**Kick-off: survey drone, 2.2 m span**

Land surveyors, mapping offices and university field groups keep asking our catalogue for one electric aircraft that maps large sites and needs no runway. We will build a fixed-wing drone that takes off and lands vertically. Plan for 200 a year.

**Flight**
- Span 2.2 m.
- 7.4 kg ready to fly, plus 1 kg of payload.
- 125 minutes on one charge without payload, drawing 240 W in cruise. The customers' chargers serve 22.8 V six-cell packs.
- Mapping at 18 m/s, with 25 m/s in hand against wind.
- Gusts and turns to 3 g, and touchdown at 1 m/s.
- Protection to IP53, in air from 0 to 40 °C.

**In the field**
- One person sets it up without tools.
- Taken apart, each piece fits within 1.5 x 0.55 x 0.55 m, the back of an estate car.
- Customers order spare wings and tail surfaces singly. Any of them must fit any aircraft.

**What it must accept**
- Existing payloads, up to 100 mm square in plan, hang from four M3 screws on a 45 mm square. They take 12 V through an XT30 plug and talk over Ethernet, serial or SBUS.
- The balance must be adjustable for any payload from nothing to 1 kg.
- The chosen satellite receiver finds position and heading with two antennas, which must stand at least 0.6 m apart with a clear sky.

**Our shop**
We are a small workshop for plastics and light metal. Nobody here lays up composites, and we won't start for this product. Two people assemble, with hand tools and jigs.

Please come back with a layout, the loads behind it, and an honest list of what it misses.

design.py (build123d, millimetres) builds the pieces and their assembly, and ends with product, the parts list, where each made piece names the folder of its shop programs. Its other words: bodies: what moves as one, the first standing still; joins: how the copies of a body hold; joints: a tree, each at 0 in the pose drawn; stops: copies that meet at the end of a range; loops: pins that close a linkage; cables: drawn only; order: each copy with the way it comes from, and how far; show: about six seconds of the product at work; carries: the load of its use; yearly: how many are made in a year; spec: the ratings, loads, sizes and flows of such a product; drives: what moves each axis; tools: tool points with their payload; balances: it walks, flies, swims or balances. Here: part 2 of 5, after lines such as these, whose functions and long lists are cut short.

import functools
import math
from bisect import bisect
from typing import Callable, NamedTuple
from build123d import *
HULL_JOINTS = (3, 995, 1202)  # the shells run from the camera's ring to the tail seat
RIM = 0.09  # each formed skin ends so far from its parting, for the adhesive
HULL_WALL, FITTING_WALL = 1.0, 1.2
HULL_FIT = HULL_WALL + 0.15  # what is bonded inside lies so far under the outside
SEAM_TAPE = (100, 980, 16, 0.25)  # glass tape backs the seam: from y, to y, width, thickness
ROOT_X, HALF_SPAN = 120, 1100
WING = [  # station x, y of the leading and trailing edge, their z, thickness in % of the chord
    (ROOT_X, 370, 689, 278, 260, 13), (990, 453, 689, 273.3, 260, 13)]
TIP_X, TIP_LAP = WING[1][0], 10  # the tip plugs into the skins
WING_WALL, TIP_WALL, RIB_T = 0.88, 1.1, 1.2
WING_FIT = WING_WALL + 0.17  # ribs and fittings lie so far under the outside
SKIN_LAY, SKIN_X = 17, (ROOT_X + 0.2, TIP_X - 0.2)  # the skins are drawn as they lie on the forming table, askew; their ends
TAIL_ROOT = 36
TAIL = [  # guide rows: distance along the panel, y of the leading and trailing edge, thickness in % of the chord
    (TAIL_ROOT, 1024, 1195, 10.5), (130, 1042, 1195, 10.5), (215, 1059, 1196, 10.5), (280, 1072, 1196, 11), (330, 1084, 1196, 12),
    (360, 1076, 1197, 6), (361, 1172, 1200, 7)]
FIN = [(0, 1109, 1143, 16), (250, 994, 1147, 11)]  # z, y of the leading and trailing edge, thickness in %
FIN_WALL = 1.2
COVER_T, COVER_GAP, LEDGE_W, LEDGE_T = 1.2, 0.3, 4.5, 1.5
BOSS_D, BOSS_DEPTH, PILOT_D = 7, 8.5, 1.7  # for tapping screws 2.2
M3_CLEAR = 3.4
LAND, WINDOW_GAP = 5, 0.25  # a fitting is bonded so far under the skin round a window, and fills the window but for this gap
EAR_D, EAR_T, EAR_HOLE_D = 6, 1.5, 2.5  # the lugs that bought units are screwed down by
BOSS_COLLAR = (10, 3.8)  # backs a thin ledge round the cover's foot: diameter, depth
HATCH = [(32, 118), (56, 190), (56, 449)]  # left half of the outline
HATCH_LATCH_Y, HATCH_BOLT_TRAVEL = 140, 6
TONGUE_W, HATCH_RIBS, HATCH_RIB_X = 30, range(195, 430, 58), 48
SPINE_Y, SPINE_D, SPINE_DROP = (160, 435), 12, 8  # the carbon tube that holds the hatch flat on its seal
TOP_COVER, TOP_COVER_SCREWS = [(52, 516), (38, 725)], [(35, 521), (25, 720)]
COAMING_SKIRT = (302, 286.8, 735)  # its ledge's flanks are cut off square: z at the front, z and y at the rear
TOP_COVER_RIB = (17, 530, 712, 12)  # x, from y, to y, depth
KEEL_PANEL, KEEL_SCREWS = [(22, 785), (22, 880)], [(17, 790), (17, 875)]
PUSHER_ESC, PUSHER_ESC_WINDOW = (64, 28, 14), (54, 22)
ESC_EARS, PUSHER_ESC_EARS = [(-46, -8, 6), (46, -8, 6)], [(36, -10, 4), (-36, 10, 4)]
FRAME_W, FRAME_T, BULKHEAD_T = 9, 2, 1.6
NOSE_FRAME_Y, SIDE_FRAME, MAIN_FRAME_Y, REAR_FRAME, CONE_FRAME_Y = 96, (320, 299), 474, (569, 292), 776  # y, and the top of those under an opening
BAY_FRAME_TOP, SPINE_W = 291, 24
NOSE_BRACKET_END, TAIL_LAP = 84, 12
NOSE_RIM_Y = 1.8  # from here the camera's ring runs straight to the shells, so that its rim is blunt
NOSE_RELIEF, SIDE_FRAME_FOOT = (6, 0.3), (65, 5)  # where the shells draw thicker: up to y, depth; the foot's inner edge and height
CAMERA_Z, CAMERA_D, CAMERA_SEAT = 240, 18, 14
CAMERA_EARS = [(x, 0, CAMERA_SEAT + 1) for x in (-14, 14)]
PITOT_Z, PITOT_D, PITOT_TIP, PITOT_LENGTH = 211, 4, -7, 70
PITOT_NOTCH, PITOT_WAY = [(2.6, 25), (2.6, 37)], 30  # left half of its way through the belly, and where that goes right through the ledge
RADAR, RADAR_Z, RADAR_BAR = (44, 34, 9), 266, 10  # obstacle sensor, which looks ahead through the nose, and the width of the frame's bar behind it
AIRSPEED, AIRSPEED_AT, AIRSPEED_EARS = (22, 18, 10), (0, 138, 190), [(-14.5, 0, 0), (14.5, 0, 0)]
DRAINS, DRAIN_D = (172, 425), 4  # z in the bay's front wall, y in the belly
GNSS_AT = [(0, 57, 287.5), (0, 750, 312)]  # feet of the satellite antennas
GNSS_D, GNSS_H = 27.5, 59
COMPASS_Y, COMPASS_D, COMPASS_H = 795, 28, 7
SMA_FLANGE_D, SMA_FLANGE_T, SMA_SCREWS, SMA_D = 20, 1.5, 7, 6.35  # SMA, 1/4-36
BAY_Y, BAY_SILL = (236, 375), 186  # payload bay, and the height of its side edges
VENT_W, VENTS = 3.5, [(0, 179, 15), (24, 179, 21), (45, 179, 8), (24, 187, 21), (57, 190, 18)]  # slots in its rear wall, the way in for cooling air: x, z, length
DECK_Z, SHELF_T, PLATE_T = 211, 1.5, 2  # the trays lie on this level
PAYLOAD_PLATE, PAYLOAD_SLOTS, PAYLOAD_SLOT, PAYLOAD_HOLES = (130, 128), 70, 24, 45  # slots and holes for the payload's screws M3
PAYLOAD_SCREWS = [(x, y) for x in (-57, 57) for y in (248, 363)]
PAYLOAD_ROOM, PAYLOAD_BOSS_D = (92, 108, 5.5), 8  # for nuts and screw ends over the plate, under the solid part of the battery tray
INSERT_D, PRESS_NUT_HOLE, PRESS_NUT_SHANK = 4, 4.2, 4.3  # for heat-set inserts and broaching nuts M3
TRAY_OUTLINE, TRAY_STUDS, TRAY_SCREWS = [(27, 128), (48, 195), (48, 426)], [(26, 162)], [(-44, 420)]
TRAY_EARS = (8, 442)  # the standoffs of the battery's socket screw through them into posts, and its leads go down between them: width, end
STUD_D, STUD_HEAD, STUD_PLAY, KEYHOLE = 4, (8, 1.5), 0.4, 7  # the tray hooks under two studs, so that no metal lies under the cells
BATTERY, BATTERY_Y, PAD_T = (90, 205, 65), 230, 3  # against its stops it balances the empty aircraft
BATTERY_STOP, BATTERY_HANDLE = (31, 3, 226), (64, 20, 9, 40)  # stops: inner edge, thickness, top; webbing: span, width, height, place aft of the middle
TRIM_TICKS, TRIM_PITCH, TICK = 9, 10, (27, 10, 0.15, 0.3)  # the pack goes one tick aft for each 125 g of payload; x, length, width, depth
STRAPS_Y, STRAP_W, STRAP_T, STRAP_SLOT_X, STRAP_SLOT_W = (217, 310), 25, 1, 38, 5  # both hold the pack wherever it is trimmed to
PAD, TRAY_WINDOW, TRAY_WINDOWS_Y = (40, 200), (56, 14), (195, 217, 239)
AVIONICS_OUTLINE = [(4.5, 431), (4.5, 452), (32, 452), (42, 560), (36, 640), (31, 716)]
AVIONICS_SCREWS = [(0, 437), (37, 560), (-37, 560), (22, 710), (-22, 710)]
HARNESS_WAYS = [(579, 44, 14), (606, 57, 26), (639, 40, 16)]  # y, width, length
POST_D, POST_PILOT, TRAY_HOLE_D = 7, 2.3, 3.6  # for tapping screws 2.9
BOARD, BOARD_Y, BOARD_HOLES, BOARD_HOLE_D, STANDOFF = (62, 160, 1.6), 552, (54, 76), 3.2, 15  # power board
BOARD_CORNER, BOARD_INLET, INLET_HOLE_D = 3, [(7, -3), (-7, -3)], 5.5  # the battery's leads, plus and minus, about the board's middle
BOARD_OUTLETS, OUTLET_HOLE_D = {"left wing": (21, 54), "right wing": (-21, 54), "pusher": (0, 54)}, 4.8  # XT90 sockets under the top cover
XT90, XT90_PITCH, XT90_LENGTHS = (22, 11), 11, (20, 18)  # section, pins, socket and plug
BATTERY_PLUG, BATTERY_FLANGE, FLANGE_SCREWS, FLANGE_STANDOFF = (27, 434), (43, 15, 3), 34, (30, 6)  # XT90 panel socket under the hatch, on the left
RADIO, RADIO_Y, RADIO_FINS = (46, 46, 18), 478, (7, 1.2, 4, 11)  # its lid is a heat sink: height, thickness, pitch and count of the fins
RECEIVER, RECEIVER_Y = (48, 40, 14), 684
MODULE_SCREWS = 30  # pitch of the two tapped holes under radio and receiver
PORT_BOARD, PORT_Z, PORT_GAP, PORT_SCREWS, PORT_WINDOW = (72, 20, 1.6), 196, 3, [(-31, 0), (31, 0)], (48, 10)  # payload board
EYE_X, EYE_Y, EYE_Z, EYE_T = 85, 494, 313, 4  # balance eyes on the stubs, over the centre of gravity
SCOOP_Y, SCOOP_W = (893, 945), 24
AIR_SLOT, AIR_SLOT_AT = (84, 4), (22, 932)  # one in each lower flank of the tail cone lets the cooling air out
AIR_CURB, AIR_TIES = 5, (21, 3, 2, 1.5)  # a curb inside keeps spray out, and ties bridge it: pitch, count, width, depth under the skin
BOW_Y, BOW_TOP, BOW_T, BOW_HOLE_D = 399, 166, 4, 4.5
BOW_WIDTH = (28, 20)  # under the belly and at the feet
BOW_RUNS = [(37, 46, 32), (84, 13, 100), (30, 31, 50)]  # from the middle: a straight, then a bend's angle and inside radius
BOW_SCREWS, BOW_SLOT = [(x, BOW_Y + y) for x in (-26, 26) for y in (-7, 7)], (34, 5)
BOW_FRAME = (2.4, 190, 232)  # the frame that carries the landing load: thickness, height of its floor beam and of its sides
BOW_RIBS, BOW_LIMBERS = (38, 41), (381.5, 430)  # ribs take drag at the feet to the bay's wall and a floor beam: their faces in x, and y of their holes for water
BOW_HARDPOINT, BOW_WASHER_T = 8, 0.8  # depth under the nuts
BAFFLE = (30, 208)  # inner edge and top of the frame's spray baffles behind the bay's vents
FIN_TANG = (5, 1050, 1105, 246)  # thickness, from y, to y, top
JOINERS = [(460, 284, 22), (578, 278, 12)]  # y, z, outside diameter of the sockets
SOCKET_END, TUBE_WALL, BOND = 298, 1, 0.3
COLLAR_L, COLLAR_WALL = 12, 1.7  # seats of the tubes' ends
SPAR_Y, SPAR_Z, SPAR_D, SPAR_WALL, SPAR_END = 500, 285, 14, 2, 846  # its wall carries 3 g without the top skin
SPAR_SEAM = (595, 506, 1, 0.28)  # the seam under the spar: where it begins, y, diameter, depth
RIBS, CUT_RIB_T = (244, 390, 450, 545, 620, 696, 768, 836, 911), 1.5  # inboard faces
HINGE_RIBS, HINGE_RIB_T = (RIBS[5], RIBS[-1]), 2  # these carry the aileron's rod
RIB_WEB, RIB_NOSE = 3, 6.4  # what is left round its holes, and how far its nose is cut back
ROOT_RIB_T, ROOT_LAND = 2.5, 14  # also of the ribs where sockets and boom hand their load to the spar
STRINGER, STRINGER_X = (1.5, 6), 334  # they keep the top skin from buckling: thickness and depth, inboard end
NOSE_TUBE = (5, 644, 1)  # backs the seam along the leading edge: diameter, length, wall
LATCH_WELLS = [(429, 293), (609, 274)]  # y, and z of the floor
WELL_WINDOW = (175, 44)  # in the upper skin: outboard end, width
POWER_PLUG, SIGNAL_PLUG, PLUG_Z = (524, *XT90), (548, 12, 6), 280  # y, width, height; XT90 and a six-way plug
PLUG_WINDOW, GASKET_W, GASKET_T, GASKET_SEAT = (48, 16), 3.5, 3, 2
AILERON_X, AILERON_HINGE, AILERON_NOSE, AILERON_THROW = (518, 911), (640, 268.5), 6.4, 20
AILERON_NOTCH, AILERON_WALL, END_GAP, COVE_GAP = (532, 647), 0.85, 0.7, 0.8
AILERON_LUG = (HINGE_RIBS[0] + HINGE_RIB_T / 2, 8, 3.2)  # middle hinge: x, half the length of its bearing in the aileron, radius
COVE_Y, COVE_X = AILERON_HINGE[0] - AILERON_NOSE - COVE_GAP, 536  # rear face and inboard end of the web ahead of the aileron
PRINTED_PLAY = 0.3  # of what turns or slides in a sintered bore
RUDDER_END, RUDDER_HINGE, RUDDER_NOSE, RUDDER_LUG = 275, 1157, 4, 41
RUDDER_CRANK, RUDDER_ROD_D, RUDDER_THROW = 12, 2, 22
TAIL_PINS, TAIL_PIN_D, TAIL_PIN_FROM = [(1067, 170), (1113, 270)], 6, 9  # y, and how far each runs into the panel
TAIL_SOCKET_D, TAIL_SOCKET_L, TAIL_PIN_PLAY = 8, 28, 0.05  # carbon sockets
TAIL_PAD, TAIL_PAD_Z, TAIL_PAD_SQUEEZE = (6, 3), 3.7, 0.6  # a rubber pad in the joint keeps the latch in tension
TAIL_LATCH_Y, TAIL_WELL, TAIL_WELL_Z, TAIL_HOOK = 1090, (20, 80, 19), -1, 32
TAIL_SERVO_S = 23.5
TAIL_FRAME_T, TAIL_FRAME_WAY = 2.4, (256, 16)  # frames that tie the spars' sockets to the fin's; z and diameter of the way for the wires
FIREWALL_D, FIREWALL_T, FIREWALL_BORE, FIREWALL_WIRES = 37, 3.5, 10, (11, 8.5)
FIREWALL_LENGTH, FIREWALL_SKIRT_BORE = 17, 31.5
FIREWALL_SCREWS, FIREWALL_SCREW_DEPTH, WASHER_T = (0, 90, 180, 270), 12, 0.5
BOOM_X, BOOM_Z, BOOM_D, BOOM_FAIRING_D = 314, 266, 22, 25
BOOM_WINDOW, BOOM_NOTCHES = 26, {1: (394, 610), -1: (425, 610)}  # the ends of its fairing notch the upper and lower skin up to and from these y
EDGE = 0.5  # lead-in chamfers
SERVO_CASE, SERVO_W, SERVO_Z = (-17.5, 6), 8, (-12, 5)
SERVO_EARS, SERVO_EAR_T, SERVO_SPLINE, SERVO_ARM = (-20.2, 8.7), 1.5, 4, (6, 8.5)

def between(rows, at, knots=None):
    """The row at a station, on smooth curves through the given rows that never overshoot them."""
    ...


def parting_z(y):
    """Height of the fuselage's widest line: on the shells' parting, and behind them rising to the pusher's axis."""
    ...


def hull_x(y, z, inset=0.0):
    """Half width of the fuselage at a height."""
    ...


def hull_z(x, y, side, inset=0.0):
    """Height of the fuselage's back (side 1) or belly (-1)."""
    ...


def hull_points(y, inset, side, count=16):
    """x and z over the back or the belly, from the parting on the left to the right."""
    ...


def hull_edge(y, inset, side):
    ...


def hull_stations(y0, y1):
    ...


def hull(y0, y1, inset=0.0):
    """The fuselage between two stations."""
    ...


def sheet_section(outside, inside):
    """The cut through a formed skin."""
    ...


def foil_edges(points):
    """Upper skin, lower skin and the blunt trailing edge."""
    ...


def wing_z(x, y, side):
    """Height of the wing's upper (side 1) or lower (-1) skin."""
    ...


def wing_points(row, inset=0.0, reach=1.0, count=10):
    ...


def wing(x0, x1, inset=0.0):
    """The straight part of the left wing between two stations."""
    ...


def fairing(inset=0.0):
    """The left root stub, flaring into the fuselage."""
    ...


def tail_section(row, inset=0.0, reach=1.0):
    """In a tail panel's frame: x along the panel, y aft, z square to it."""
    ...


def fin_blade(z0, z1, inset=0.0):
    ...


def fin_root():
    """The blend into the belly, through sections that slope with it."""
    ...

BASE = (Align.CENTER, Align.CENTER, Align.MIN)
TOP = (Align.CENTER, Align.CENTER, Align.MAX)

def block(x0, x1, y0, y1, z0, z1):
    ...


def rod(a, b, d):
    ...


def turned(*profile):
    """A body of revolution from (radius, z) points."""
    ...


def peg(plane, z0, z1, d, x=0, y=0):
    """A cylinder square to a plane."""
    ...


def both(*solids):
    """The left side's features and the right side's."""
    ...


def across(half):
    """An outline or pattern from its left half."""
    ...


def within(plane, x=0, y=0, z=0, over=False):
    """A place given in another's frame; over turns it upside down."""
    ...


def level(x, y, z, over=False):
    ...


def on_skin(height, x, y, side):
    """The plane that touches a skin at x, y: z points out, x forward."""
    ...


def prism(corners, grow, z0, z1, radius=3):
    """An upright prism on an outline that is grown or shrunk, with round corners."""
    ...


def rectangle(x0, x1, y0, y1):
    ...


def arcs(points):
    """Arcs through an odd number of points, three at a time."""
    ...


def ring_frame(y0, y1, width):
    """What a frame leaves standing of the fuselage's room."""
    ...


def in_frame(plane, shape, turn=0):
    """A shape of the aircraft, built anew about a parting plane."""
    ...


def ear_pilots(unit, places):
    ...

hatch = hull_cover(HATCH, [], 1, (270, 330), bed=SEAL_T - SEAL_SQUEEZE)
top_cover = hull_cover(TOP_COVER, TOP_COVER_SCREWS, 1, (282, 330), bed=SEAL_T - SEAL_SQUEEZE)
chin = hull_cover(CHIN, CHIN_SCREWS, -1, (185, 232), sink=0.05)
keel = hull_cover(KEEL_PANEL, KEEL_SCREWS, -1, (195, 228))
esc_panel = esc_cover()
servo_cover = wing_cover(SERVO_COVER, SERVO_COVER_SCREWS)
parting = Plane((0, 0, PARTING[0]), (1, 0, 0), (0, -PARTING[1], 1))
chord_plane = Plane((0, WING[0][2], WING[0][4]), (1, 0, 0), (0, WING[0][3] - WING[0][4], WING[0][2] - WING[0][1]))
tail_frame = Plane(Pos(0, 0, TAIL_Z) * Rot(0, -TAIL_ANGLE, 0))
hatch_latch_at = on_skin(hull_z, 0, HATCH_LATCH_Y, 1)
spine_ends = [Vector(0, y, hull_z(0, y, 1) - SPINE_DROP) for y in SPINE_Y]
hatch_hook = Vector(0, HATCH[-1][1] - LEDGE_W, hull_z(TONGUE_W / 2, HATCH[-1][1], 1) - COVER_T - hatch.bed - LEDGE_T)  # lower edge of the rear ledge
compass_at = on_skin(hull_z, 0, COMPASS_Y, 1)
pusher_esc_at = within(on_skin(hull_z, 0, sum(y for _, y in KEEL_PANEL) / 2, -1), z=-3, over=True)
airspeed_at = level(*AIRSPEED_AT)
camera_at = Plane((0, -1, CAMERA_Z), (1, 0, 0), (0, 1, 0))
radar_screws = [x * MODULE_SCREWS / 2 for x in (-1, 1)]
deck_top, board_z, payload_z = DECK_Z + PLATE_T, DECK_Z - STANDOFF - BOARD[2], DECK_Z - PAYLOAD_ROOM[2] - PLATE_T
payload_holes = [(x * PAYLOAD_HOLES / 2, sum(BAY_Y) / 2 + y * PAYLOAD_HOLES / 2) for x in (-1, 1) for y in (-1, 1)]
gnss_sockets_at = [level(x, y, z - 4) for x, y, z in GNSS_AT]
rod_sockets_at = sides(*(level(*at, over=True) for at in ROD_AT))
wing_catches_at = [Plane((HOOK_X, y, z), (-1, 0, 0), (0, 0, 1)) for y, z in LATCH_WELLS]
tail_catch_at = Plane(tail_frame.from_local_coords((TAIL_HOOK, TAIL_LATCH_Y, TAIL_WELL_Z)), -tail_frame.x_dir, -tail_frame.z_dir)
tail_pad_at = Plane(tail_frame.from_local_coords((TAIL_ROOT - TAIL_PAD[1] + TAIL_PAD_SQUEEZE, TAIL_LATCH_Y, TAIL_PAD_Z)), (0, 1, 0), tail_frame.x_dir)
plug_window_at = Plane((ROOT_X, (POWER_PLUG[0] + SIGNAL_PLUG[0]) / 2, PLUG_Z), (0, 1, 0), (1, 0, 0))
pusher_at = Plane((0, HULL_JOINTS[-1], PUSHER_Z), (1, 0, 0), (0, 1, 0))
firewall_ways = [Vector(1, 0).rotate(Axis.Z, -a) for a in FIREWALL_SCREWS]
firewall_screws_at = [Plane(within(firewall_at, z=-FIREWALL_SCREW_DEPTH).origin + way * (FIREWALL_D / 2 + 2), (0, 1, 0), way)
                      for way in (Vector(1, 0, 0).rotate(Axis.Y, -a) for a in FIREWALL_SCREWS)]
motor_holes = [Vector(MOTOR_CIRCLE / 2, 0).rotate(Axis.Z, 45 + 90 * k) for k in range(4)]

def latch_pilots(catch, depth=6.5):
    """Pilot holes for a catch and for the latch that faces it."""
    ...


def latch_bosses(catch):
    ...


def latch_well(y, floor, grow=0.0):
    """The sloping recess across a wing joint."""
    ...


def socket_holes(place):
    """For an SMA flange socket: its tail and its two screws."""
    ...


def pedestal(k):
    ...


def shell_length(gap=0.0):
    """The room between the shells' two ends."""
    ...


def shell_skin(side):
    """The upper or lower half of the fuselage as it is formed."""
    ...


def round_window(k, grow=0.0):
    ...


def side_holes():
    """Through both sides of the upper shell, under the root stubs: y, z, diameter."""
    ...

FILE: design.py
def belly_windows():
    """For the pitot tube, the bow's pad and the scoop, and the two air slots: outline and corner radius."""
    (length, width), (x, y), pad = AIR_SLOT, AIR_SLOT_AT, (BOW_RUNS[0][0] + WINDOW_GAP, BOW_WIDTH[0] / 2 + WINDOW_GAP)
    return [(across(PITOT_NOTCH), 2), (rectangle(-pad[0], pad[0], BOW_Y - pad[1], BOW_Y + pad[1]), 3),
            (rectangle(-SCOOP_W / 2 - 1, SCOOP_W / 2 + 1, SCOOP_Y[0] - 3, SCOOP_Y[1] + 2), 3),
            *((rectangle(at - width / 2, at + width / 2, y - length / 2, y + length / 2), 2) for at in (x, -x))]


def belly_window(k, grow=0.0):
    outline, radius = belly_windows()[k]
    return prism(outline, grow, 150, 236, radius)


def bay_window():
    """Square to the parting."""
    y0, y1 = (parting.to_local_coords(Vector(0, y, BOW_TOP)).Y for y in BAY_Y)
    return parting * block(-100, 100, y0, y1, -100, BAY_SILL - parting_z(sum(BAY_Y) / 2))


def make_upper_shell():
    """About the parting plane."""
    with BuildPart() as shell:
        add(shell_skin(1))
        add([hatch.window(), top_cover.window(), *(round_window(k) for k in range(3))], mode=Mode.SUBTRACT)
        add([rod((-100, y, z), (100, y, z), d) for y, z, d in side_holes()], mode=Mode.SUBTRACT)
    return in_frame(parting, shell.part)


def make_lower_shell():
    """About the parting plane."""
    with BuildPart() as shell:
        add(shell_skin(-1))
        add([chin.window(), keel.window(), bay_window()], mode=Mode.SUBTRACT)
        add([*(belly_window(k) for k in range(5)), rod((0, DRAINS[1], 150), (0, DRAINS[1], 200), DRAIN_D)], mode=Mode.SUBTRACT)
    return in_frame(parting, shell.part)


def make_seam_tape():
    """Inside the left seam."""
    y0, y1, width, thick = SEAM_TAPE
    sections = []
    for y in hull_stations(y0, y1):
        face = [Vector(hull_x(y, z, HULL_FIT), y, z) for z in (parting_z(y) + k * width / 2 for k in (-1, 0, 1))]
        sections.append(Wire.make_polygon([*face, *(p - (thick, 0, 0) for p in reversed(face))]))
    with BuildPart() as tape:
        add(Solid.make_loft(sections))
    return tape.part


def frame_outline(y, inset):
    """Drawn flat: x across, y up; it clears the fuselage at both faces of the sheet."""
    edges = []
    for side in (1, -1):
        faces = [hull_points(at, inset, side, 28) for at in (y, y + FRAME_T)]
        points = [min(pair, key=lambda p: math.hypot(p[0], p[1] - parting_z(y))) for pair in zip(*faces)]
        points[0], points[-1] = ((x, parting_z(y)) for x, _ in (points[0], points[-1]))
        edges += arcs(points)
    return Face(Wire(edges))


def frame_ring(y, floor=None):
    """A ring, solid up to a floor if it has one, with reliefs for the seam tape and a notch for water to pass."""
    with BuildSketch() as room:
        add(frame_outline(y, FRAME_W))
        if floor:
            with Locations((0, floor)):
                Rectangle(200, 100, align=(Align.CENTER, Align.MAX), mode=Mode.SUBTRACT)
    with BuildSketch() as ring:
        add(frame_outline(y, HULL_FIT))
        add(room.sketch, mode=Mode.SUBTRACT)
        if y > SEAM_TAPE[0]:
            with Locations(*across([(hull_x(y, parting_z(y), HULL_FIT) + 1, parting_z(y) - SEAM_TAPE[2] / 2 - 1)])):
                Rectangle(4, 100, align=(Align.CENTER, Align.MIN), mode=Mode.SUBTRACT)
        with Locations((0, DRAINS[0] if floor else hull_z(0, y, -1, HULL_FIT) + 1)):  # a solid wall has a round hole, for a plug
            Circle(DRAIN_D / 2, mode=Mode.SUBTRACT)
    return ring.sketch


def make_open_frame(y, top, width=200, floor=None):
    """A ring that is cut away above a height, over a width."""
    with BuildPart() as frame:
        with BuildSketch():
            add(frame_ring(y, floor))
            with Locations((0, top)):
                Rectangle(width, 100, align=(Align.CENTER, Align.MIN), mode=Mode.SUBTRACT)
        extrude(amount=FRAME_T)
    return frame.part


def make_nose_frame():
    """With a bar for the obstacle sensor."""
    with BuildPart() as frame:
        with BuildSketch():
            add(frame_ring(NOSE_FRAME_Y))
            with Locations((0, RADAR_Z)):
                Rectangle(2 * hull_x(NOSE_FRAME_Y, RADAR_Z, FRAME_W / 2), RADAR_BAR)
            with Locations(*((x, RADAR_Z) for x in radar_screws)):
                Circle(TRAY_HOLE_D / 2, mode=Mode.SUBTRACT)
        extrude(amount=FRAME_T)
    return frame.part


def make_bay_frame():
    """The payload bay's front wall, which runs on up both sides."""
    return make_open_frame(BAY_Y[0] - FRAME_T, BAY_FRAME_TOP, floor=DECK_Z)


def make_side_frame():
    """From the bay's roof up to the hatch."""
    y, top = SIDE_FRAME
    with BuildPart() as frame:
        add(make_open_frame(y, top))
        add(block(SIDE_FRAME_FOOT[0], hull_x(y, DECK_Z, FRAME_W / 2), DECK_Z, DECK_Z + SIDE_FRAME_FOOT[1], 0, FRAME_T))
        add(block(0, 100, DECK_Z + 0.1, 330, -1, 5), mode=Mode.INTERSECT)
    return frame.part


def make_main_frame():
    with BuildPart() as frame:
        extrude(frame_ring(MAIN_FRAME_Y), amount=FRAME_T, dir=(0, 0, 1))
    return frame.part


def make_rear_frame():
    return make_open_frame(*REAR_FRAME)


def make_cone_frame():
    return make_open_frame(CONE_FRAME_Y, 280, SPINE_W + 2 * WINDOW_GAP)


def pedestal_plug(k, y0, y1):
    """An antenna's pedestal, with the skin round it that fills its window."""
    return hull(y0, y1).fuse(pedestal(k)) & round_window(k, -WINDOW_GAP)


def antenna_seat(k):
    return [peg(gnss_sockets_at[k], 0, 10, SMA_FLANGE_D + 0.4), *socket_holes(gnss_sockets_at[k])]


def make_nose_bracket():
    """Both shells close over it. It carries the camera, the front antenna and the chin panel."""
    rim = Solid.extrude(Face(Wire([hull_edge(NOSE_RIM_Y, 0, 1), hull_edge(NOSE_RIM_Y, 0, -1).reversed()])).translate((0, -4, 0)), (0, 8, 0))
    with BuildPart() as room:
        add(hull(CAMERA_SEAT, NOSE_BRACKET_END + 2, HULL_FIT + FITTING_WALL))
        add([peg(gnss_sockets_at[0], -7.5, 10, GNSS_D), chin.ledge()], mode=Mode.SUBTRACT)
        add(chin.opening())
        add(chin.collared_bosses(), mode=Mode.SUBTRACT)
    with BuildPart() as bracket:
        add(hull(1, NOSE_BRACKET_END, HULL_FIT))
        add(block(-30, 30, 0, NOSE_RELIEF[0], 210, 270) - hull(0.5, NOSE_RELIEF[0] + 2, HULL_FIT + NOSE_RELIEF[1]), mode=Mode.SUBTRACT)
        add([(hull(0, 10) & rim) - shell_length(WINDOW_GAP), pedestal_plug(0, 20, 95) & block(-50, 50, 0, NOSE_BRACKET_END, 262, 330)])
        add(room.part, mode=Mode.SUBTRACT)
        add([*chin.seating(), *antenna_seat(0), *ear_pilots(camera_at, CAMERA_EARS)], mode=Mode.SUBTRACT)
        add(peg(camera_at, 0, CAMERA_SEAT + 2, CAMERA_D + BOND), mode=Mode.SUBTRACT)
        (half, _), (_, back) = PITOT_NOTCH
        add([prism(across(PITOT_NOTCH), 0, 200, PITOT_Z + half, 2), block(-half, half, PITOT_WAY, back, 200, PITOT_Z + 6)], mode=Mode.SUBTRACT)
    return bracket.part


def make_hatch_coaming():
    """The hatch's ledge, with the striker for its bolt."""
    y0, y1 = HATCH[0][1] - 7, HATCH[-1][1] + 7
    with BuildPart() as room:
        add([hull(y0 - 2, y1 + 2, COVER_T + hatch.bed + LEDGE_T), hatch.opening()])
        add(hatch_latch_at * block(17.5, 26, -6, 6, -9, 2), mode=Mode.SUBTRACT)
    with BuildPart() as coaming:
        add(hull(y0, y1, HULL_FIT) & hatch.surround())
        add(room.part, mode=Mode.SUBTRACT)
        add(hatch.rebate(), mode=Mode.SUBTRACT)
        add(hatch_latch_at * rod((16, 0, -5.6), (27, 0, -5.6), 3.3), mode=Mode.SUBTRACT)  # the bolt bears on its roof
    return coaming.part


def make_back_coaming():
    """The top cover's ledge, which runs on to the rear antenna and the compass."""
    y0, y1, spine = TOP_COVER[0][1] - 7, COMPASS_Y + COMPASS_D, SPINE_W / 2
    with BuildPart() as room:
        add([hull(y0 - 2, y1 + 2, COVER_T + top_cover.bed + LEDGE_T), top_cover.opening()])
        add([*top_cover.bosses(), peg(gnss_sockets_at[1], -7.5, 10, GNSS_D), peg(compass_at, -COMPASS_H - 0.5, 3, COMPASS_D + 3)], mode=Mode.SUBTRACT)
    with BuildPart() as coaming:
        add([top_cover.surround(), round_window(1, 3), round_window(2, 2), block(-spine, spine, GNSS_AT[1][1], COMPASS_Y, 270, 330)])
        add(block(-70, 70, y0, y1, 280, 330), mode=Mode.INTERSECT)
        add(hull(y0, y1, HULL_FIT), mode=Mode.INTERSECT)
        with BuildSketch(Plane.YZ):
            front, rear, end = COAMING_SKIRT
            Polygon((y0 - 1, 270), (end, 270), (end, rear), (y0 - 1, front), align=None)
        extrude(amount=80, both=True, mode=Mode.SUBTRACT)
        add(pedestal_plug(1, 715, 785) & block(-50, 50, y0, y1, 290, 330))
        add(room.part, mode=Mode.SUBTRACT)
        add([*top_cover.seating(), *antenna_seat(1)], mode=Mode.SUBTRACT)
        add([peg(compass_at, 1 - COMPASS_H, 3, COMPASS_D + BOND), peg(compass_at, -12, 0, 8)], mode=Mode.SUBTRACT)
    return coaming.part


def posts(places, d=POST_D):
    return [rod((x, y, 160), (x, y, DECK_Z), d) for x, y in places]


def post_pilots(places, d=POST_PILOT):
    return [rod((x, y, DECK_Z - 9), (x, y, DECK_Z + 1), d) for x, y in places]


def belly_strip(x, y0, y1):
    """A foot that lies on the belly."""
    return block(-x, x, y0, y1, 150, 225) - hull(y0 - 3, y1 + 3, HULL_FIT + FITTING_WALL)


def make_battery_seat():
    """The battery's front stops, the studs that its tray hooks under, and the airspeed sensor's posts."""
    (stop_x, stop_t, stop_top), stop_y, (stud_x, stud_y) = BATTERY_STOP, BATTERY_Y - BATTERY[1] / 2, TRAY_STUDS[0]
    y0, y1 = stop_y - stop_t, stud_y + POST_D
    with BuildPart() as seat:
        add(belly_strip(stop_x + 2, y0 + 1, y1))
        add([*both(block(stop_x, 90, y0, stop_y, 150, stop_top)), *posts(across(TRAY_STUDS))])
        add([peg(within(airspeed_at, *at), -30, 0, BOSS_D) for at in AIRSPEED_EARS])
        add(hull(y0 - 5, y1 + 5, HULL_FIT), mode=Mode.INTERSECT)
        with Locations(*((x, y, DECK_Z) for x, y in across(TRAY_STUDS))):
            Cylinder(STUD_D / 2, PLATE_T + STUD_PLAY, align=BASE)
            with Locations((0, 0, PLATE_T + STUD_PLAY)):
                Cylinder(STUD_HEAD[0] / 2, STUD_HEAD[1], align=BASE)
        add(ear_pilots(airspeed_at, AIRSPEED_EARS), mode=Mode.SUBTRACT)
    return seat.part


def make_tray_seat(x, y):
    """Two posts of the avionics tray on one foot."""
    with BuildPart() as seat:
        add([belly_strip(x + POST_D / 2 + 1, y - 6, y + 6), *posts(across([(x, y)]))])
        add(hull(y - 11, y + 11, HULL_FIT), mode=Mode.INTERSECT)
        add(post_pilots(across([(x, y)])), mode=Mode.SUBTRACT)
    return seat.part


def make_middle_tray_seat():
    return make_tray_seat(*AVIONICS_SCREWS[1])


def make_rear_tray_seat():
    return make_tray_seat(*AVIONICS_SCREWS[3])


def make_bay_roof():
    """With flanges along the shell, a curb and bosses that hold the payload plate clear of the battery tray, and a lip over the bay's rear wall."""
    (x, y), middle, foot = (size / 2 for size in PAYLOAD_ROOM[:2]), sum(BAY_Y) / 2, payload_z + PLATE_T
    y0, y1 = BAY_Y[0] + 0.1, BAY_Y[1] + PLATE_T - 0.1
    with BuildPart() as roof:
        add(block(-90, 90, y0, y1, DECK_Z - SHELF_T, DECK_Z))
        add(block(-90, 90, y0, y1, foot, DECK_Z) - hull(y0 - 3, y1 + 3, HULL_FIT + FITTING_WALL))
        add([block(-x - SHELF_T, x + SHELF_T, middle - y - SHELF_T, middle + y + SHELF_T, foot, DECK_Z), block(-90, 90, BAY_Y[1], y1, foot, DECK_Z)])
        add([rod((*at, foot), (*at, DECK_Z + 2), PAYLOAD_BOSS_D) for at in PAYLOAD_SCREWS])
        add(hull(y0 - 5, y1 + 5, HULL_FIT), mode=Mode.INTERSECT)
        add([block(-x, x, middle - y, middle + y, 200, 220), *(rod((*at, payload_z), (*at, DECK_Z + 3), INSERT_D) for at in PAYLOAD_SCREWS)], mode=Mode.SUBTRACT)
    return roof.part

def make_root_gasket():
    """Round the two plugs of a wing."""
    with BuildPart() as gasket:
        with BuildSketch():
            RectangleRounded(*(size + 2 * GASKET_W for size in PLUG_WINDOW), 3 + GASKET_W)
            RectangleRounded(*PLUG_WINDOW, 3, mode=Mode.SUBTRACT)
        extrude(amount=GASKET_T)
    return gasket.part


def bow_frame():
    """A floor beam over the landing bow that runs up both sides, with baffles behind the bay's vents and a hole for water to pass."""
    thick, beam, sides_top = BOW_FRAME
    y0, y1 = BOW_Y - thick / 2, BOW_Y + thick / 2
    frame = (ring_frame(y0, y1, FRAME_W) & block(-90, 90, y0, y1, 150, sides_top)).fuse(block(-90, 90, y0, y1, 150, beam), *both(block(BAFFLE[0], 90, y0, y1, 150, BAFFLE[1])))
    return frame - rod((0, y0 - 1, BOW_TOP + 9), (0, y1 + 1, BOW_TOP + 9), DRAIN_D)


def bow_ribs():
    """Two ribs from the bay's rear wall past the bow's hardpoint to a floor beam under the main joiner."""
    (x0, x1), top, frame_y = BOW_RIBS, BOW_FRAME[1], JOINERS[0][0]
    limber_z = lambda x, y: hull_z(x, y, -1, HULL_FIT) + DRAIN_D / 2 + 1.5
    limbers = [rod((x0 - 0.5, y, limber_z(x1, y)), (x1 + 1, y, limber_z(x1, y)), DRAIN_D) for y in BOW_LIMBERS]
    rib = block(x0, x1, BAY_Y[1] + PLATE_T + 1, frame_y, 150, top).cut(*limbers)
    beam = block(-90, 90, frame_y - 1, frame_y + 1, 150, top) - rod(*((0, frame_y + way, limber_z(0, frame_y)) for way in (-2, 2)), DRAIN_D)
    return [*both(rib), beam]


def vents(grow=0.0):
    """Drawn flat: x across, y up."""
    with BuildSketch() as slots:
        for x, z, length in VENTS:
            with Locations(*{(x, z), (-x, z)}):
                SlotOverall(length + 2 * grow, VENT_W + 2 * grow)
    return slots.sketch


def bay_bulkhead():
    """The bulkhead behind the bay's rear wall, open at its vents and round the payload board."""
    y, half = BAY_Y[1] + PLATE_T, BOW_RIBS[0] - 2.5
    openings = [Solid.extrude(Plane.XZ.offset(1 - y) * face, (0, BULKHEAD_T + 2, 0)) for face in vents(0.5).faces()]
    return block(-90, 90, y, y + BULKHEAD_T, 150, DECK_Z).cut(block(-half, half, y - 1, y + 3, VENTS[0][1] - VENT_W / 2 - 1, DECK_Z - 4), *openings)


def make_landing_cradle():
    """The bow's hardpoint and pad, with the frames that spread its load into the lower shell, and the trays' posts."""
    y0, y1, bow_half, rib_x = BAY_Y[1] + PLATE_T, JOINERS[0][0] + 1, BOW_WIDTH[0] / 2, BOW_RIBS[1]
    post_y = [y for _, y in (*TRAY_SCREWS, *flange_screws(), AVIONICS_SCREWS[0])]
    with BuildPart() as cradle:
        add([bay_bulkhead(), bow_frame(), *bow_ribs()])
        add(block(-rib_x + 1, rib_x - 1, BOW_Y - bow_half - 3, BOW_Y + bow_half + 3, 160, BOW_TOP + BOW_HARDPOINT))
        add([*posts(TRAY_SCREWS + AVIONICS_SCREWS[:1]), *posts(flange_screws(), 2 * INSERT_D), belly_strip(rib_x + 9, min(post_y) - 5, max(post_y) + 5)])
        add(hull(y0 - 5, y1 + 5, HULL_FIT), mode=Mode.INTERSECT)
        with BuildSketch(level(0, BOW_Y, BOW_TOP)):
            RectangleRounded(2 * BOW_RUNS[0][0], BOW_WIDTH[0], 3)
        extrude(amount=BOW_HARDPOINT - 1)
        add([*post_pilots(TRAY_SCREWS + AVIONICS_SCREWS[:1]), *post_pilots(flange_screws(), INSERT_D)], mode=Mode.SUBTRACT)
        add([rod((x, y, BOW_TOP - 1), (x, y, BOW_TOP + BOW_HARDPOINT + 1), BOW_HOLE_D) for x, y in BOW_SCREWS], mode=Mode.SUBTRACT)
        add(rod((0, DRAINS[1], 160), (0, DRAINS[1], 180), DRAIN_D + 1), mode=Mode.SUBTRACT)
    return cradle.part


@functools.cache
def make_left_root_stub():
    """Bonded onto the fuselage's side, and over the two carry-through tubes."""
    plugs, rod_sockets = (POWER_PLUG, SIGNAL_PLUG), rod_sockets_at[::2]
    gasket_x, gasket_y = (size / 2 + GASKET_W for size in PLUG_WINDOW)
    with BuildPart() as room:
        add(fairing(FITTING_WALL))
        add(block(ROOT_X - ROOT_RIB_T, ROOT_X + 1, 340, 730, 250, 320), mode=Mode.SUBTRACT)  # root rib
        add([rod((0, y, z), (ROOT_X, y, z), d + 2 * COLLAR_WALL) for y, z, d in JOINERS], mode=Mode.SUBTRACT)
        add(plug_window_at * block(-gasket_x - 2, gasket_x + 2, -gasket_y - 2, gasket_y + 2, -GASKET_SEAT - 2, 0), mode=Mode.SUBTRACT)  # bed of the gasket
        for (y, floor), catch in zip(LATCH_WELLS, wing_catches_at):
            add(latch_well(y, floor, 1.4), mode=Mode.SUBTRACT)
            add(latch_bosses(catch)[:2], mode=Mode.SUBTRACT)
        add([peg(at, -7, 3, SMA_FLANGE_D + 1) for at in rod_sockets], mode=Mode.SUBTRACT)
        add([block(ROOT_X - 9, ROOT_X, y - w / 2 - 2, y + w / 2 + 2, PLUG_Z - h / 2 - 2, PLUG_Z + h / 2 + 2) for y, w, h in plugs], mode=Mode.SUBTRACT)
    with BuildPart() as stub:
        add(fairing())
        with BuildSketch(Plane.YZ.offset(EYE_X)) as eye:  # balance eye
            Polygon((EYE_Y - 34, EYE_Z - 11), (EYE_Y + 24, EYE_Z - 13), (EYE_Y + 5, EYE_Z + 9), align=None)
            fillet(eye.vertices().sort_by(Axis.Y)[-1], 7)
            with Locations((EYE_Y + 2, EYE_Z - 1)):
                Circle(2, mode=Mode.SUBTRACT)
        extrude(amount=EYE_T / 2, both=True)
        add([peg(at, -4, 0, SMA_FLANGE_D + 3) for at in rod_sockets])
        add(room.part, mode=Mode.SUBTRACT)
        add(hull(335, 735, -BOND / 2), mode=Mode.SUBTRACT)
        add(within(plug_window_at, z=-GASKET_SEAT) * make_root_gasket(), mode=Mode.SUBTRACT)
        add([rod((0, y, z), (130, y, z), d + BOND) for y, z, d in JOINERS], mode=Mode.SUBTRACT)
        for (y, floor), catch in zip(LATCH_WELLS, wing_catches_at):
            add(latch_well(y, floor), mode=Mode.SUBTRACT)
            add(latch_pilots(catch)[:2], mode=Mode.SUBTRACT)
        add([hole for at in rod_sockets for hole in socket_holes(at)], mode=Mode.SUBTRACT)
        add([block(ROOT_X - 10, ROOT_X + 1, y - (w + BOND) / 2, y + (w + BOND) / 2, PLUG_Z - (h + BOND) / 2, PLUG_Z + (h + BOND) / 2) for y, w, h in plugs], mode=Mode.SUBTRACT)
    return stub.part


def make_right_root_stub():
    return mirrored(make_left_root_stub())


def scoop(inset=0.0):
    """The air scoop under the tail cone, open at its front."""
    (y0, y1), mouth, tail = SCOOP_Y, (SCOOP_W / 2, 6), (7, 2.2)
    ends = ((y0 - 3 * bool(inset), mouth, 1), (y1 - 12 * bool(inset), tail, 3))
    return Solid.make_loft([Wire.make_ellipse(a - inset, b - 0.9 * inset, Plane((0, y, hull_z(0, y, -1) + sink), (1, 0, 0), (0, 1, 0))) for y, (a, b), sink in ends])


def air_slots(wall=0.0):
    """The ways out for the cooling air, or with a wall their curbs."""
    at, (pitch, count, width, sunk) = on_skin(hull_z, *AIR_SLOT_AT, -1), AIR_TIES
    with BuildPart() as slot:
        with BuildSketch(within(at, z=2)):
            SlotOverall(*(size + 2 * wall for size in AIR_SLOT))
        extrude(amount=-AIR_CURB - (2 if wall else 3))
        if not wall:
            with Locations(within(at, z=-sunk)):
                with GridLocations(pitch, 1, count, 1):
                    Box(width, 2 * AIR_SLOT[1], 2 * AIR_CURB, align=TOP, mode=Mode.SUBTRACT)
    return both(slot.part)


def make_keel_coaming():
    """The keel panel's ledge, which runs on to the scoop and to the curbs of the air slots."""
    y0, y1 = KEEL_PANEL[0][1] - 7, AIR_SLOT_AT[1] + AIR_SLOT[0] / 2 + 4
    with BuildPart() as room:
        add(hull(y0 - 2, y1 + 2, HULL_FIT + FITTING_WALL))
        add([keel.ledge(), *air_slots(FITTING_WALL)], mode=Mode.SUBTRACT)
        add(keel.opening())
        add(keel.collared_bosses(), mode=Mode.SUBTRACT)
    with BuildPart() as coaming:
        add([keel.surround(), block(-40, 40, KEEL_PANEL[1][1] + 1, y1 - 1, 200, 240)])
        add(hull(y0, y1, HULL_FIT), mode=Mode.INTERSECT)
        add(hull(SCOOP_Y[0] - 10, SCOOP_Y[1] + 10).fuse(scoop()) & belly_window(2, -WINDOW_GAP))
        add(room.part, mode=Mode.SUBTRACT)
        add([*keel.seating(), scoop(1.2), *air_slots()], mode=Mode.SUBTRACT)
    return coaming.part


def tail_well(grow=0.0):
    """The latch's recess under a tail joint, in the panel's frame."""
    s0, s1, width = TAIL_WELL
    y0, y1 = TAIL_LATCH_Y - width / 2, TAIL_LATCH_Y + width / 2
    return prism([(s0, y0), (s1, y0), (s1, y1), (s0, y1)], grow, -22, TAIL_WELL_Z + grow, 2 + grow)


def make_tail_seat():
    y0, y1 = HULL_JOINTS[1:]
    thick, tang0, tang1, tang_top = FIN_TANG
    ear0, ear1 = (RUDDER_HINGE + x for x in SERVO_EARS)
    way_z, way_d = TAIL_FRAME_WAY
    arm_s, socket_s, bore = TAIL_SERVO_S + SERVO_ARM[0] - 0.7, TAIL_ROOT - TAIL_SOCKET_L, PLATE_T + FIREWALL_LENGTH
    in_tail = lambda *solids: both(*(tail_frame * s for s in solids))
    with BuildPart() as room:
        add([hull(y0 + 4, y1, FITTING_WALL), hull(y0 - TAIL_LAP - 1, y0 + 5, HULL_FIT + FITTING_WALL)])
        add(block(-30, 30, y1 - bore - 2, y1 + 1, 230, 300), mode=Mode.SUBTRACT)  # seat of the firewall
        add(block(-thick / 2 - 1.6, thick / 2 + 1.6, tang0 - 2, tang1 + 2, 225, tang_top + 1.6), mode=Mode.SUBTRACT)  # socket of the fin
        for y, _ in TAIL_PINS:
            add(in_tail(rod((socket_s - 1.5, y, 0), (34, y, 0), TAIL_SOCKET_D + 2 * COLLAR_WALL)), mode=Mode.SUBTRACT)
            add(block(-40, 40, y - TAIL_FRAME_T / 2, y + TAIL_FRAME_T / 2, 220, 300) - rod((0, y - 5, way_z), (0, y + 5, way_z), way_d), mode=Mode.SUBTRACT)
        add(in_tail(block(TAIL_WELL[0] - 1.5, 35, TAIL_LATCH_Y - 11, TAIL_LATCH_Y + 11, -23, 7)), mode=Mode.SUBTRACT)
        add(in_tail(block(16, 30, ear0 - 4, ear1 + 4, -5.8, 5.8)), mode=Mode.SUBTRACT)  # servo pockets
    with BuildPart() as seat:
        add([hull(y0 - 3, y1) - shell_length(WINDOW_GAP), hull(y0 - TAIL_LAP, y0 + 3, HULL_FIT)])  # both shells close over its lip
        add(in_tail(Solid.extrude(Face(tail_section(TAIL[0], -0.4)), (10 - TAIL_ROOT, 0, 0))))
        add(in_tail(prism([(15, ear0 - 5), (TAIL_ROOT, ear0 - 5), (TAIL_ROOT, ear1 + 5), (15, ear1 + 5)], 0, -6.2, 6.2, 2)))
        add(room.part, mode=Mode.SUBTRACT)
        add(in_tail(block(arm_s, 40, RUDDER_HINGE - 7, RUDDER_HINGE + RUDDER_CRANK + 8, -10, 10)), mode=Mode.SUBTRACT)  # room for the servo arms
        add(in_tail(block(TAIL_SERVO_S, 40, ear0 - 2.7, ear1 + 2.7, -4.3, 4.3)), mode=Mode.SUBTRACT)
        add(in_tail(block(10, 30, RUDDER_HINGE + SERVO_CASE[0] - 0.2, RUDDER_HINGE + SERVO_CASE[1] + 0.2, -4.2, 4.2)), mode=Mode.SUBTRACT)
        add(in_tail(*(rod((15, y, 0), (25, y, 0), PILOT_D) for y in (ear0, ear1))), mode=Mode.SUBTRACT)
        add(in_tail(tail_well(), *(rod((socket_s, y, 0), (40, y, 0), TAIL_SOCKET_D + BOND) for y, _ in TAIL_PINS)), mode=Mode.SUBTRACT)
        add(both(peg(tail_pad_at, 0, 5, TAIL_PAD[0] + BOND)), mode=Mode.SUBTRACT)
        add(both(*latch_pilots(tail_catch_at)[:2]), mode=Mode.SUBTRACT)
        add(block(-(thick + BOND) / 2, (thick + BOND) / 2, tang0 - BOND, tang1 + BOND, 220, tang_top), mode=Mode.SUBTRACT)
        add([peg(pusher_at, -bore, 1, FIREWALL_D + PRINTED_PLAY), peg(pusher_at, -bore - 3, 0, FIREWALL_D - 3)], mode=Mode.SUBTRACT)
        add([peg(at, -3, 1, 2.9).fuse(peg(at, 0, 3, 6.4)) for at in firewall_screws_at], mode=Mode.SUBTRACT)
    return seat.part


def make_fin():
    thick, tang0, tang1, tang_top = FIN_TANG
    belly = hull(980, 1170, -0.1)
    with BuildPart() as fin:
        add([fin_blade(0, FIN[1][0]), fin_root()])
        add(belly, mode=Mode.SUBTRACT)
        add(block(-thick / 2, thick / 2, tang0, tang1, 229, tang_top))
        add(fin_blade(18, 226, FIN_WALL), mode=Mode.SUBTRACT)
        add([rod((0, y, 220), (0, y, 245), 5) for y in (tang0 - 12, tang1 + 6)], mode=Mode.SUBTRACT)  # ways out for the powder
    return fin.part


def make_battery_hatch():
    _, edge, under = hatch_hook
    root = hull_z(0, edge, 1) - 0.8
    spine_z = lambda y: between([(end.Y, end.Z) for end in spine_ends], y)[1]
    ribs = [block(-HATCH_RIB_X, HATCH_RIB_X, y - RIB_T / 2, y + RIB_T / 2, spine_z(y), 330) for y in HATCH_RIBS]
    saddles = [block(-8, 8, y - 4, y + 4, spine_z(y), 330) for y in (SPINE_Y[0] + 5, *HATCH_RIBS)]
    with BuildPart() as lid:
        add(hatch.plate(hatch_latch_at * block(-15, 13, -7, 7, -2, 2), *ribs, *saddles))
        add(rod(*spine_ends, SPINE_D + BOND), mode=Mode.SUBTRACT)
        with BuildSketch(Plane.YZ):  # the tongue, which bears under the rear ledge against the seal
            Polygon((edge - 5, root), (edge - 5, under - 2.5), (edge + 3.5, under - 2), (edge + 3.5, under - 0.7), (edge + 2, under),
                    (edge - 1, under), (edge - 1, root), align=None)
        extrude(amount=TONGUE_W / 2, both=True)
        with BuildSketch(within(hatch_latch_at, 5 - HATCH_BOLT_TRAVEL / 2)):
            SlotCenterToCenter(HATCH_BOLT_TRAVEL + 3, 4.4)
        extrude(amount=3, both=True, mode=Mode.SUBTRACT)
    return lid.part


def make_top_cover():
    x, y0, y1, depth = TOP_COVER_RIB
    side = Wire.make_polygon([*((x, y, hull_z(x, y, 1) - depth) for y in (y0, y1)), (x, y1, 330), (x, y0, 330)])
    with BuildPart() as cover:
        add(top_cover.plate(*both(Solid.extrude(Face(side), (RIB_T, 0, 0)))))
        add(top_cover.screw_holes(), mode=Mode.SUBTRACT)
    return cover.part


def make_chin_panel():
    with BuildPart() as panel:
        add(chin.plate())
        add(rod((0, 37, PITOT_Z), (0, 52, PITOT_Z), PITOT_D + 2.4))  # holder of the pitot tube
        add([*chin.screw_holes(), rod((0, 20, PITOT_Z), (0, 60, PITOT_Z), PITOT_D + BOND)], mode=Mode.SUBTRACT)
    return panel.part


def make_keel_panel():
    x, y = PUSHER_ESC_EARS[0][0] + EAR_D / 2 + 0.5, PUSHER_ESC[1] / 2 + 1
    with BuildPart() as panel:
        add(keel.plate((pusher_esc_at * block(-x, x, -y, y, -6, 0)).cut(*(peg(s, -8, 8, BOSS_COLLAR[0] + 2 * COVER_GAP) for s in keel.seats()))))
        add([peg(within(pusher_esc_at, *at), -at[2] - 1, 0, EAR_D) for at in PUSHER_ESC_EARS])
        add(ear_pilots(pusher_esc_at, PUSHER_ESC_EARS), mode=Mode.SUBTRACT)
        with BuildSketch(pusher_esc_at):
            RectangleRounded(*PUSHER_ESC_WINDOW, 2)
        extrude(amount=8, both=True, mode=Mode.SUBTRACT)
        add(keel.screw_holes(), mode=Mode.SUBTRACT)
    return panel.part


def trim_ticks():
    """Middles of the ticks that the pack's rear face is set to."""
    return [(side * TICK[0], BATTERY_Y + BATTERY[1] / 2 + k * TRIM_PITCH) for side in (1, -1) for k in range(TRIM_TICKS)]


def make_battery_tray():
    """Solid over the payload plate, so that no screw reaches the cells."""
    with BuildPart() as tray:
        with BuildSketch() as plan:
            Polygon(*across(TRAY_OUTLINE), align=None)
            with Locations(*((x, TRAY_EARS[1]) for x, _ in flange_screws())):
                Rectangle(TRAY_EARS[0], 20, align=(Align.CENTER, Align.MAX))
            fillet(plan.vertices(), 3)
            with Locations(*TRAY_SCREWS, *flange_screws()):
                Circle(TRAY_HOLE_D / 2, mode=Mode.SUBTRACT)
            with Locations(*across(TRAY_STUDS)):  # keyholes
                SlotCenterPoint((0, KEYHOLE / 2), (0, 0), STUD_D + 2 * STUD_PLAY, mode=Mode.SUBTRACT)
                with Locations((0, KEYHOLE)):
                    Circle(STUD_HEAD[0] / 2 + STUD_PLAY, mode=Mode.SUBTRACT)
            with Locations(*across([(STRAP_SLOT_X, y) for y in STRAPS_Y])):
                SlotOverall(STRAP_W + 6, STRAP_SLOT_W, rotation=90, mode=Mode.SUBTRACT)
            with Locations(*((0, y) for y in TRAY_WINDOWS_Y)):
                SlotOverall(*TRAY_WINDOW, mode=Mode.SUBTRACT)
        extrude(amount=PLATE_T)
        with Locations(*((x, y, PLATE_T) for x, y in trim_ticks())):
            Box(*TICK[1:], align=TOP, mode=Mode.SUBTRACT)
    return tray.part


def board_holes():
    return [(x * BOARD_HOLES[0] / 2, y * BOARD_HOLES[1]) for x in (-1, 1) for y in (-1, 0, 1)]


def module_screws():
    return [(x * MODULE_SCREWS / 2, y) for y in (RADIO_Y, RECEIVER_Y) for x in (-1, 1)]


def flange_screws():
    return [(BATTERY_PLUG[0] + x * FLANGE_SCREWS / 2, BATTERY_PLUG[1]) for x in (1, -1)]


def make_avionics_tray():
    with BuildPart() as tray:
        with BuildSketch() as plan:
            Polygon(*across(AVIONICS_OUTLINE), align=None)
            fillet(plan.vertices(), 4)
            with Locations(*AVIONICS_SCREWS, *module_screws(), *((x, BOARD_Y + y) for x, y in board_holes())):
                Circle(TRAY_HOLE_D / 2, mode=Mode.SUBTRACT)
            for y, width, length in HARNESS_WAYS:
                with Locations((0, y)):
                    RectangleRounded(width, length, 3, mode=Mode.SUBTRACT)
        extrude(amount=PLATE_T)
    return tray.part


def make_payload_plate():
    middle = sum(BAY_Y) / 2
    with BuildPart() as plate:
        with BuildSketch():
            with Locations((0, middle)):
                RectangleRounded(*PAYLOAD_PLATE, 5)
                with GridLocations(PAYLOAD_SLOTS, PAYLOAD_SLOTS, 2, 2):
                    SlotOverall(PAYLOAD_SLOT, M3_CLEAR, rotation=90, mode=Mode.SUBTRACT)
            with Locations(*payload_holes):
                Circle(PRESS_NUT_HOLE / 2, mode=Mode.SUBTRACT)
            with Locations(*PAYLOAD_SCREWS):
                Circle(TRAY_HOLE_D / 2, mode=Mode.SUBTRACT)
        extrude(amount=PLATE_T)
    return plate.part


def make_bay_wall():
    """Drawn flat: x across, y up."""
    y, inset, head = BAY_Y[1] + PLATE_T, HULL_FIT + 0.3, payload_z + PLATE_T - BOND
    side_at = lambda z: (hull_x(y, z, inset), z)
    belly_at = lambda x: (x, hull_z(x, y, -1, inset))
    rim = across([belly_at(15), belly_at(30), belly_at(45), belly_at(56), side_at(183), side_at(195), side_at(head)][::-1])
    rim = [*rim[:6], belly_at(0), *rim[8:]]
    with BuildPart() as wall:
        with BuildSketch():
            with BuildLine():
                for k in range(0, len(rim) - 1, 2):
                    ThreePointArc(*rim[k:k + 3])
                Line(rim[-1], rim[0])
            make_face()
            add(vents(), mode=Mode.SUBTRACT)
            with Locations((0, PORT_Z)):
                RectangleRounded(*PORT_WINDOW, 1, mode=Mode.SUBTRACT)
                with Locations(*PORT_SCREWS):
                    Circle(M3_CLEAR / 2, mode=Mode.SUBTRACT)
        extrude(amount=PLATE_T)
    return wall.part


def bow_line():
    """Middle line of the left leg, as (start, end, heading) of its straights, heading in degrees below the level."""
    at, heading, straights = Vector(0, BOW_TOP - BOW_T / 2), 0, []
    for length, angle, radius in BOW_RUNS:
        way = Vector(1, 0).rotate(Axis.Z, -heading)
        straights.append((at, at + way * length, heading))
        centre = at + way * length + way.rotate(Axis.Z, -90) * (radius + BOW_T / 2)
        at, heading = centre + (at + way * length - centre).rotate(Axis.Z, -angle), heading + angle
    return [*straights, (at, Vector(at.X, 0), heading)]


def make_landing_bow():
    runs = bow_line()
    with BuildPart() as bow:
        with BuildSketch(Plane.XZ):
            with BuildLine():
                edges = []
                for out in (BOW_T / 2, -BOW_T / 2):
                    ends = [[p + Vector(0, out).rotate(Axis.Z, -heading) for p in (a, b)] for a, b, heading in runs]
                    for (a, b), (c, _), (_, _, radius) in zip(ends, ends[1:], BOW_RUNS):
                        Line(a, b)
                        RadiusArc(b, c, radius + BOW_T / 2 + out)
                    Line(*ends[-1])
                    edges.append((ends[0][0], ends[-1][1]))
                for a, b in zip(*edges):
                    Line(a, b)
            make_face()
            mirror(about=Plane.YZ)
        extrude(amount=BOW_WIDTH[0] / 2, both=True)
        with BuildSketch(Plane.YZ):  # the legs taper along their upper straights
            wide, slim, z0, z1 = BOW_WIDTH[0] / 2, BOW_WIDTH[1] / 2, runs[1][1].Y, runs[1][0].Y
            Polygon(*across([(slim, -1), (slim, z0), (wide, z1), (wide, BOW_TOP + 1)]), align=None)
        extrude(amount=200, both=True, mode=Mode.INTERSECT)
        with Locations(*((x, y - BOW_Y, BOW_TOP) for x, y in BOW_SCREWS)):
            Hole(BOW_HOLE_D / 2, BOW_T)
        with BuildSketch(Plane.XY.offset(BOW_TOP)):
            SlotOverall(*BOW_SLOT)
        extrude(amount=-BOW_T, mode=Mode.SUBTRACT)
    return bow.part


def motor_face():
    """The disc that the pusher is screwed to, with the way for its leads at +y."""
    with BuildSketch() as disc:
        Circle(FIREWALL_D / 2)
        Circle(FIREWALL_BORE / 2, mode=Mode.SUBTRACT)
        with Locations(*motor_holes):
            Circle(M3_CLEAR / 2, mode=Mode.SUBTRACT)
        with Locations((0, FIREWALL_WIRES[0])):
            Circle(FIREWALL_WIRES[1] / 2, mode=Mode.SUBTRACT)
    return disc.sketch


def make_firewall():
    """A cup about the pusher's axis, its face on z = 0, y down."""
    with BuildPart() as wall:
        extrude(motor_face(), amount=-FIREWALL_LENGTH)
        chamfer(wall.edges().filter_by(GeomType.CIRCLE).sort_by(SortBy.RADIUS)[-2:], EDGE)
        with Locations((0, 0, -FIREWALL_T)):
            Cylinder(FIREWALL_SKIRT_BORE / 2, FIREWALL_LENGTH, align=TOP, mode=Mode.SUBTRACT)
        for way in firewall_ways:  # tapped M2.5
            with Locations(Plane(way * FIREWALL_D / 2 - Vector(0, 0, FIREWALL_SCREW_DEPTH), z_dir=way)):
                Hole(1.25, 5)
    return wall.part


def make_heat_break():
    """It keeps the pusher's heat from the firewall and its nylon seat"""
    with BuildPart() as disc:
        extrude(motor_face(), amount=PLATE_T)
    return disc.part


def make_power_board():
    with BuildPart() as board:
        with BuildSketch():
            RectangleRounded(*BOARD[:2], BOARD_CORNER)
            with Locations(*board_holes()):
                Circle(BOARD_HOLE_D / 2, mode=Mode.SUBTRACT)
            with Locations(*BOARD_INLET):
                Circle(INLET_HOLE_D / 2, mode=Mode.SUBTRACT)
            with Locations(*BOARD_OUTLETS.values()):
                with GridLocations(1, XT90_PITCH, 1, 2):
                    Circle(OUTLET_HOLE_D / 2, mode=Mode.SUBTRACT)
        extrude(amount=BOARD[2])
    return board.part


def make_payload_board():
    with BuildPart() as board:
        with BuildSketch():
            RectangleRounded(*PORT_BOARD[:2], BOARD_CORNER)
            with Locations(*PORT_SCREWS):
                Circle(BOARD_HOLE_D / 2, mode=Mode.SUBTRACT)
        extrude(amount=PORT_BOARD[2])
    return board.part


# ================================================================ Wing
def skin_side(side, gap=0.0):
    """The room over (side 1) or under (-1) the chord plane."""
    return chord_plane * block(0, HALF_SPAN, -400, 50, *sorted((side * gap, side * 60)))


def skin_edge(x, inset, side):
    return foil_edges(wing_points(between(WING, x), inset, count=16))[side < 0]


def wing_skin(side):
    """The upper or lower skin as it is formed, trimmed along the chord plane."""
    return Solid.make_loft([sheet_section(skin_edge(x, 0, side), skin_edge(x, WING_WALL, side)) for x in SKIN_X], ruled=True) & skin_side(side, RIM)

def boom_channel(inset=0.0):
    """The lower skin wraps the boom; the channel's ends run out within the notches."""
    (front, rear), r = BOOM_NOTCHES[-1], BOOM_FAIRING_D / 2
    return Plane((BOOM_X, 0, BOOM_Z), z_dir=(0, 1, 0)) * turned((0, front - 14), (r - inset, front - 4), (r - inset, rear + 4), (0, rear + 14))


def well_outlines():
    end, width = WELL_WINDOW
    return [rectangle(ROOT_X - 12, end, y - width / 2, y + width / 2) for y, _ in LATCH_WELLS]


def boom_notches(side):
    x0, x1, (front, rear) = BOOM_X - BOOM_WINDOW / 2, BOOM_X + BOOM_WINDOW / 2, BOOM_NOTCHES[side]
    return [rectangle(x0, x1, WING[0][1], front), rectangle(x0, x1, rear, WING[0][2] + 14)]


def aileron_outline():
    """The skins overhang the aileron's nose, but for the horn's way."""
    (x0, x1), notch, shroud, back = AILERON_X, AILERON_NOTCH[0], AILERON_HINGE[0] - 0.75 * AILERON_NOSE, WING[0][2] + 14
    return [(x0, COVE_Y + 0.1), (notch, COVE_Y + 0.1), (notch + 8, shroud), (x1, shroud), (x1, back), (x0, back)]


def skin_window(outline, grow=0.0):
    """Square to the chord plane."""
    return chord_plane * prism([(x, y - WING[0][2]) for x, y in outline], grow, -30, 45, 2)


def seam_ends():
    """Of the axis of a fine round groove in the lower skin."""
    x0, y, d, depth = SPAR_SEAM
    return [Vector(x, y, wing_z(x, y, -1) + depth - d / 2) for x in (x0, SPAR_END)]


@functools.cache
def make_left_upper_skin():
    """About the chord plane."""
    with BuildPart() as skin:
        add(wing_skin(1))
        add([skin_window(outline) for outline in (*well_outlines(), *boom_notches(1), aileron_outline())], mode=Mode.SUBTRACT)
    return in_frame(chord_plane, skin.part, SKIN_LAY)


@functools.cache
def make_left_lower_skin():
    """About the chord plane."""
    with BuildPart() as skin:
        add(wing_skin(-1))
        add((boom_channel() & skin_side(-1)) - wing(BOOM_X - BOOM_WINDOW, BOOM_X + BOOM_WINDOW, WING_WALL / 2))
        add(boom_channel(WING_WALL), mode=Mode.SUBTRACT)
        add([esc_panel.window(), servo_cover.window(), *map(skin_window, (*boom_notches(-1), aileron_outline()))], mode=Mode.SUBTRACT)
        add(rod(*seam_ends(), SPAR_SEAM[2]), mode=Mode.SUBTRACT)
        shoulders = skin.edges().filter_by(lambda e: e.length > 100 and abs((e @ 0.5).X - BOOM_X) < BOOM_FAIRING_D / 2).sort_by(lambda e: (e @ 0.5).Z)[-2:]
        fillet(shoulders, 0.9 * WING_WALL)
    return in_frame(chord_plane, skin.part, SKIN_LAY)


def inside_z(x, y, side):
    """Height of what is bonded to the upper (side 1) or lower (-1) skin."""
    return wing_z(x, y, side) - side * WING_FIT * math.hypot(1, 5 * (wing_z(x, y + 0.1, side) - wing_z(x, y - 0.1, side)))


def chord_y(x, u):
    _, front, back, *_ = between(WING, x)
    return front + u * (back - front)


def stringer_at(u, x=STRINGER_X):
    """On its top edge: x runs down into the wing, z along the span."""
    top = lambda x, u: Vector(x, chord_y(x, u), inside_z(x, chord_y(x, u), 1))
    along = top(x + 100, u) - top(x, u)
    return Plane(top(x, u), (top(x, u + 0.005) - top(x, u - 0.005)).cross(along), along)


def nose_tube_at():
    middle = lambda x: Vector(x, chord_y(x, 0) + WING_FIT + NOSE_TUBE[0] / 2, between(WING, x)[3] + 0.2)
    return Plane(middle(STRINGER_X), z_dir=middle(TIP_X) - middle(STRINGER_X))


def lightening_holes(x, back, keep):
    """y, z and diameter of a rib's round holes, which keep clear of these circles."""
    pitch, holes = chord_y(x, 0.1) - chord_y(x, 0), []
    for y in (chord_y(x, k / 10 + 0.02) for k in range(1, 9)):
        top, low = inside_z(x, y, 1), inside_z(x, y, -1)
        z = (top + low) / 2
        d = min(0.96 * (top - low), pitch + RIB_WEB, 2 * (back - y), *(2 * math.dist((y, z), at) - size for *at, size in keep)) - 2 * RIB_WEB
        if d > 6:
            holes.append((y, z, math.floor(d)))
    return holes


def rib_thickness(x):
    return HINGE_RIB_T if x in HINGE_RIBS else CUT_RIB_T


def lug_outline(gap=0.0, swing=0):
    """The middle hinge, which reaches from the rear spar to the rod; with a gap and a swing, its slot in the aileron's nose."""
    radius, reach = AILERON_LUG[2] + gap, AILERON_HINGE[0] - COVE_Y + CUT_RIB_T + 1
    flank = [Vector(along, radius).rotate(Axis.Z, -swing) for along in (0, -reach)]
    with BuildSketch() as lug:
        with BuildLine():
            Polyline(*flank, *((p.X, -p.Y) for p in reversed(flank)))
            ThreePointArc((flank[0].X, -flank[0].Y), (radius, 0), flank[0])
        make_face()
    return lug.sketch
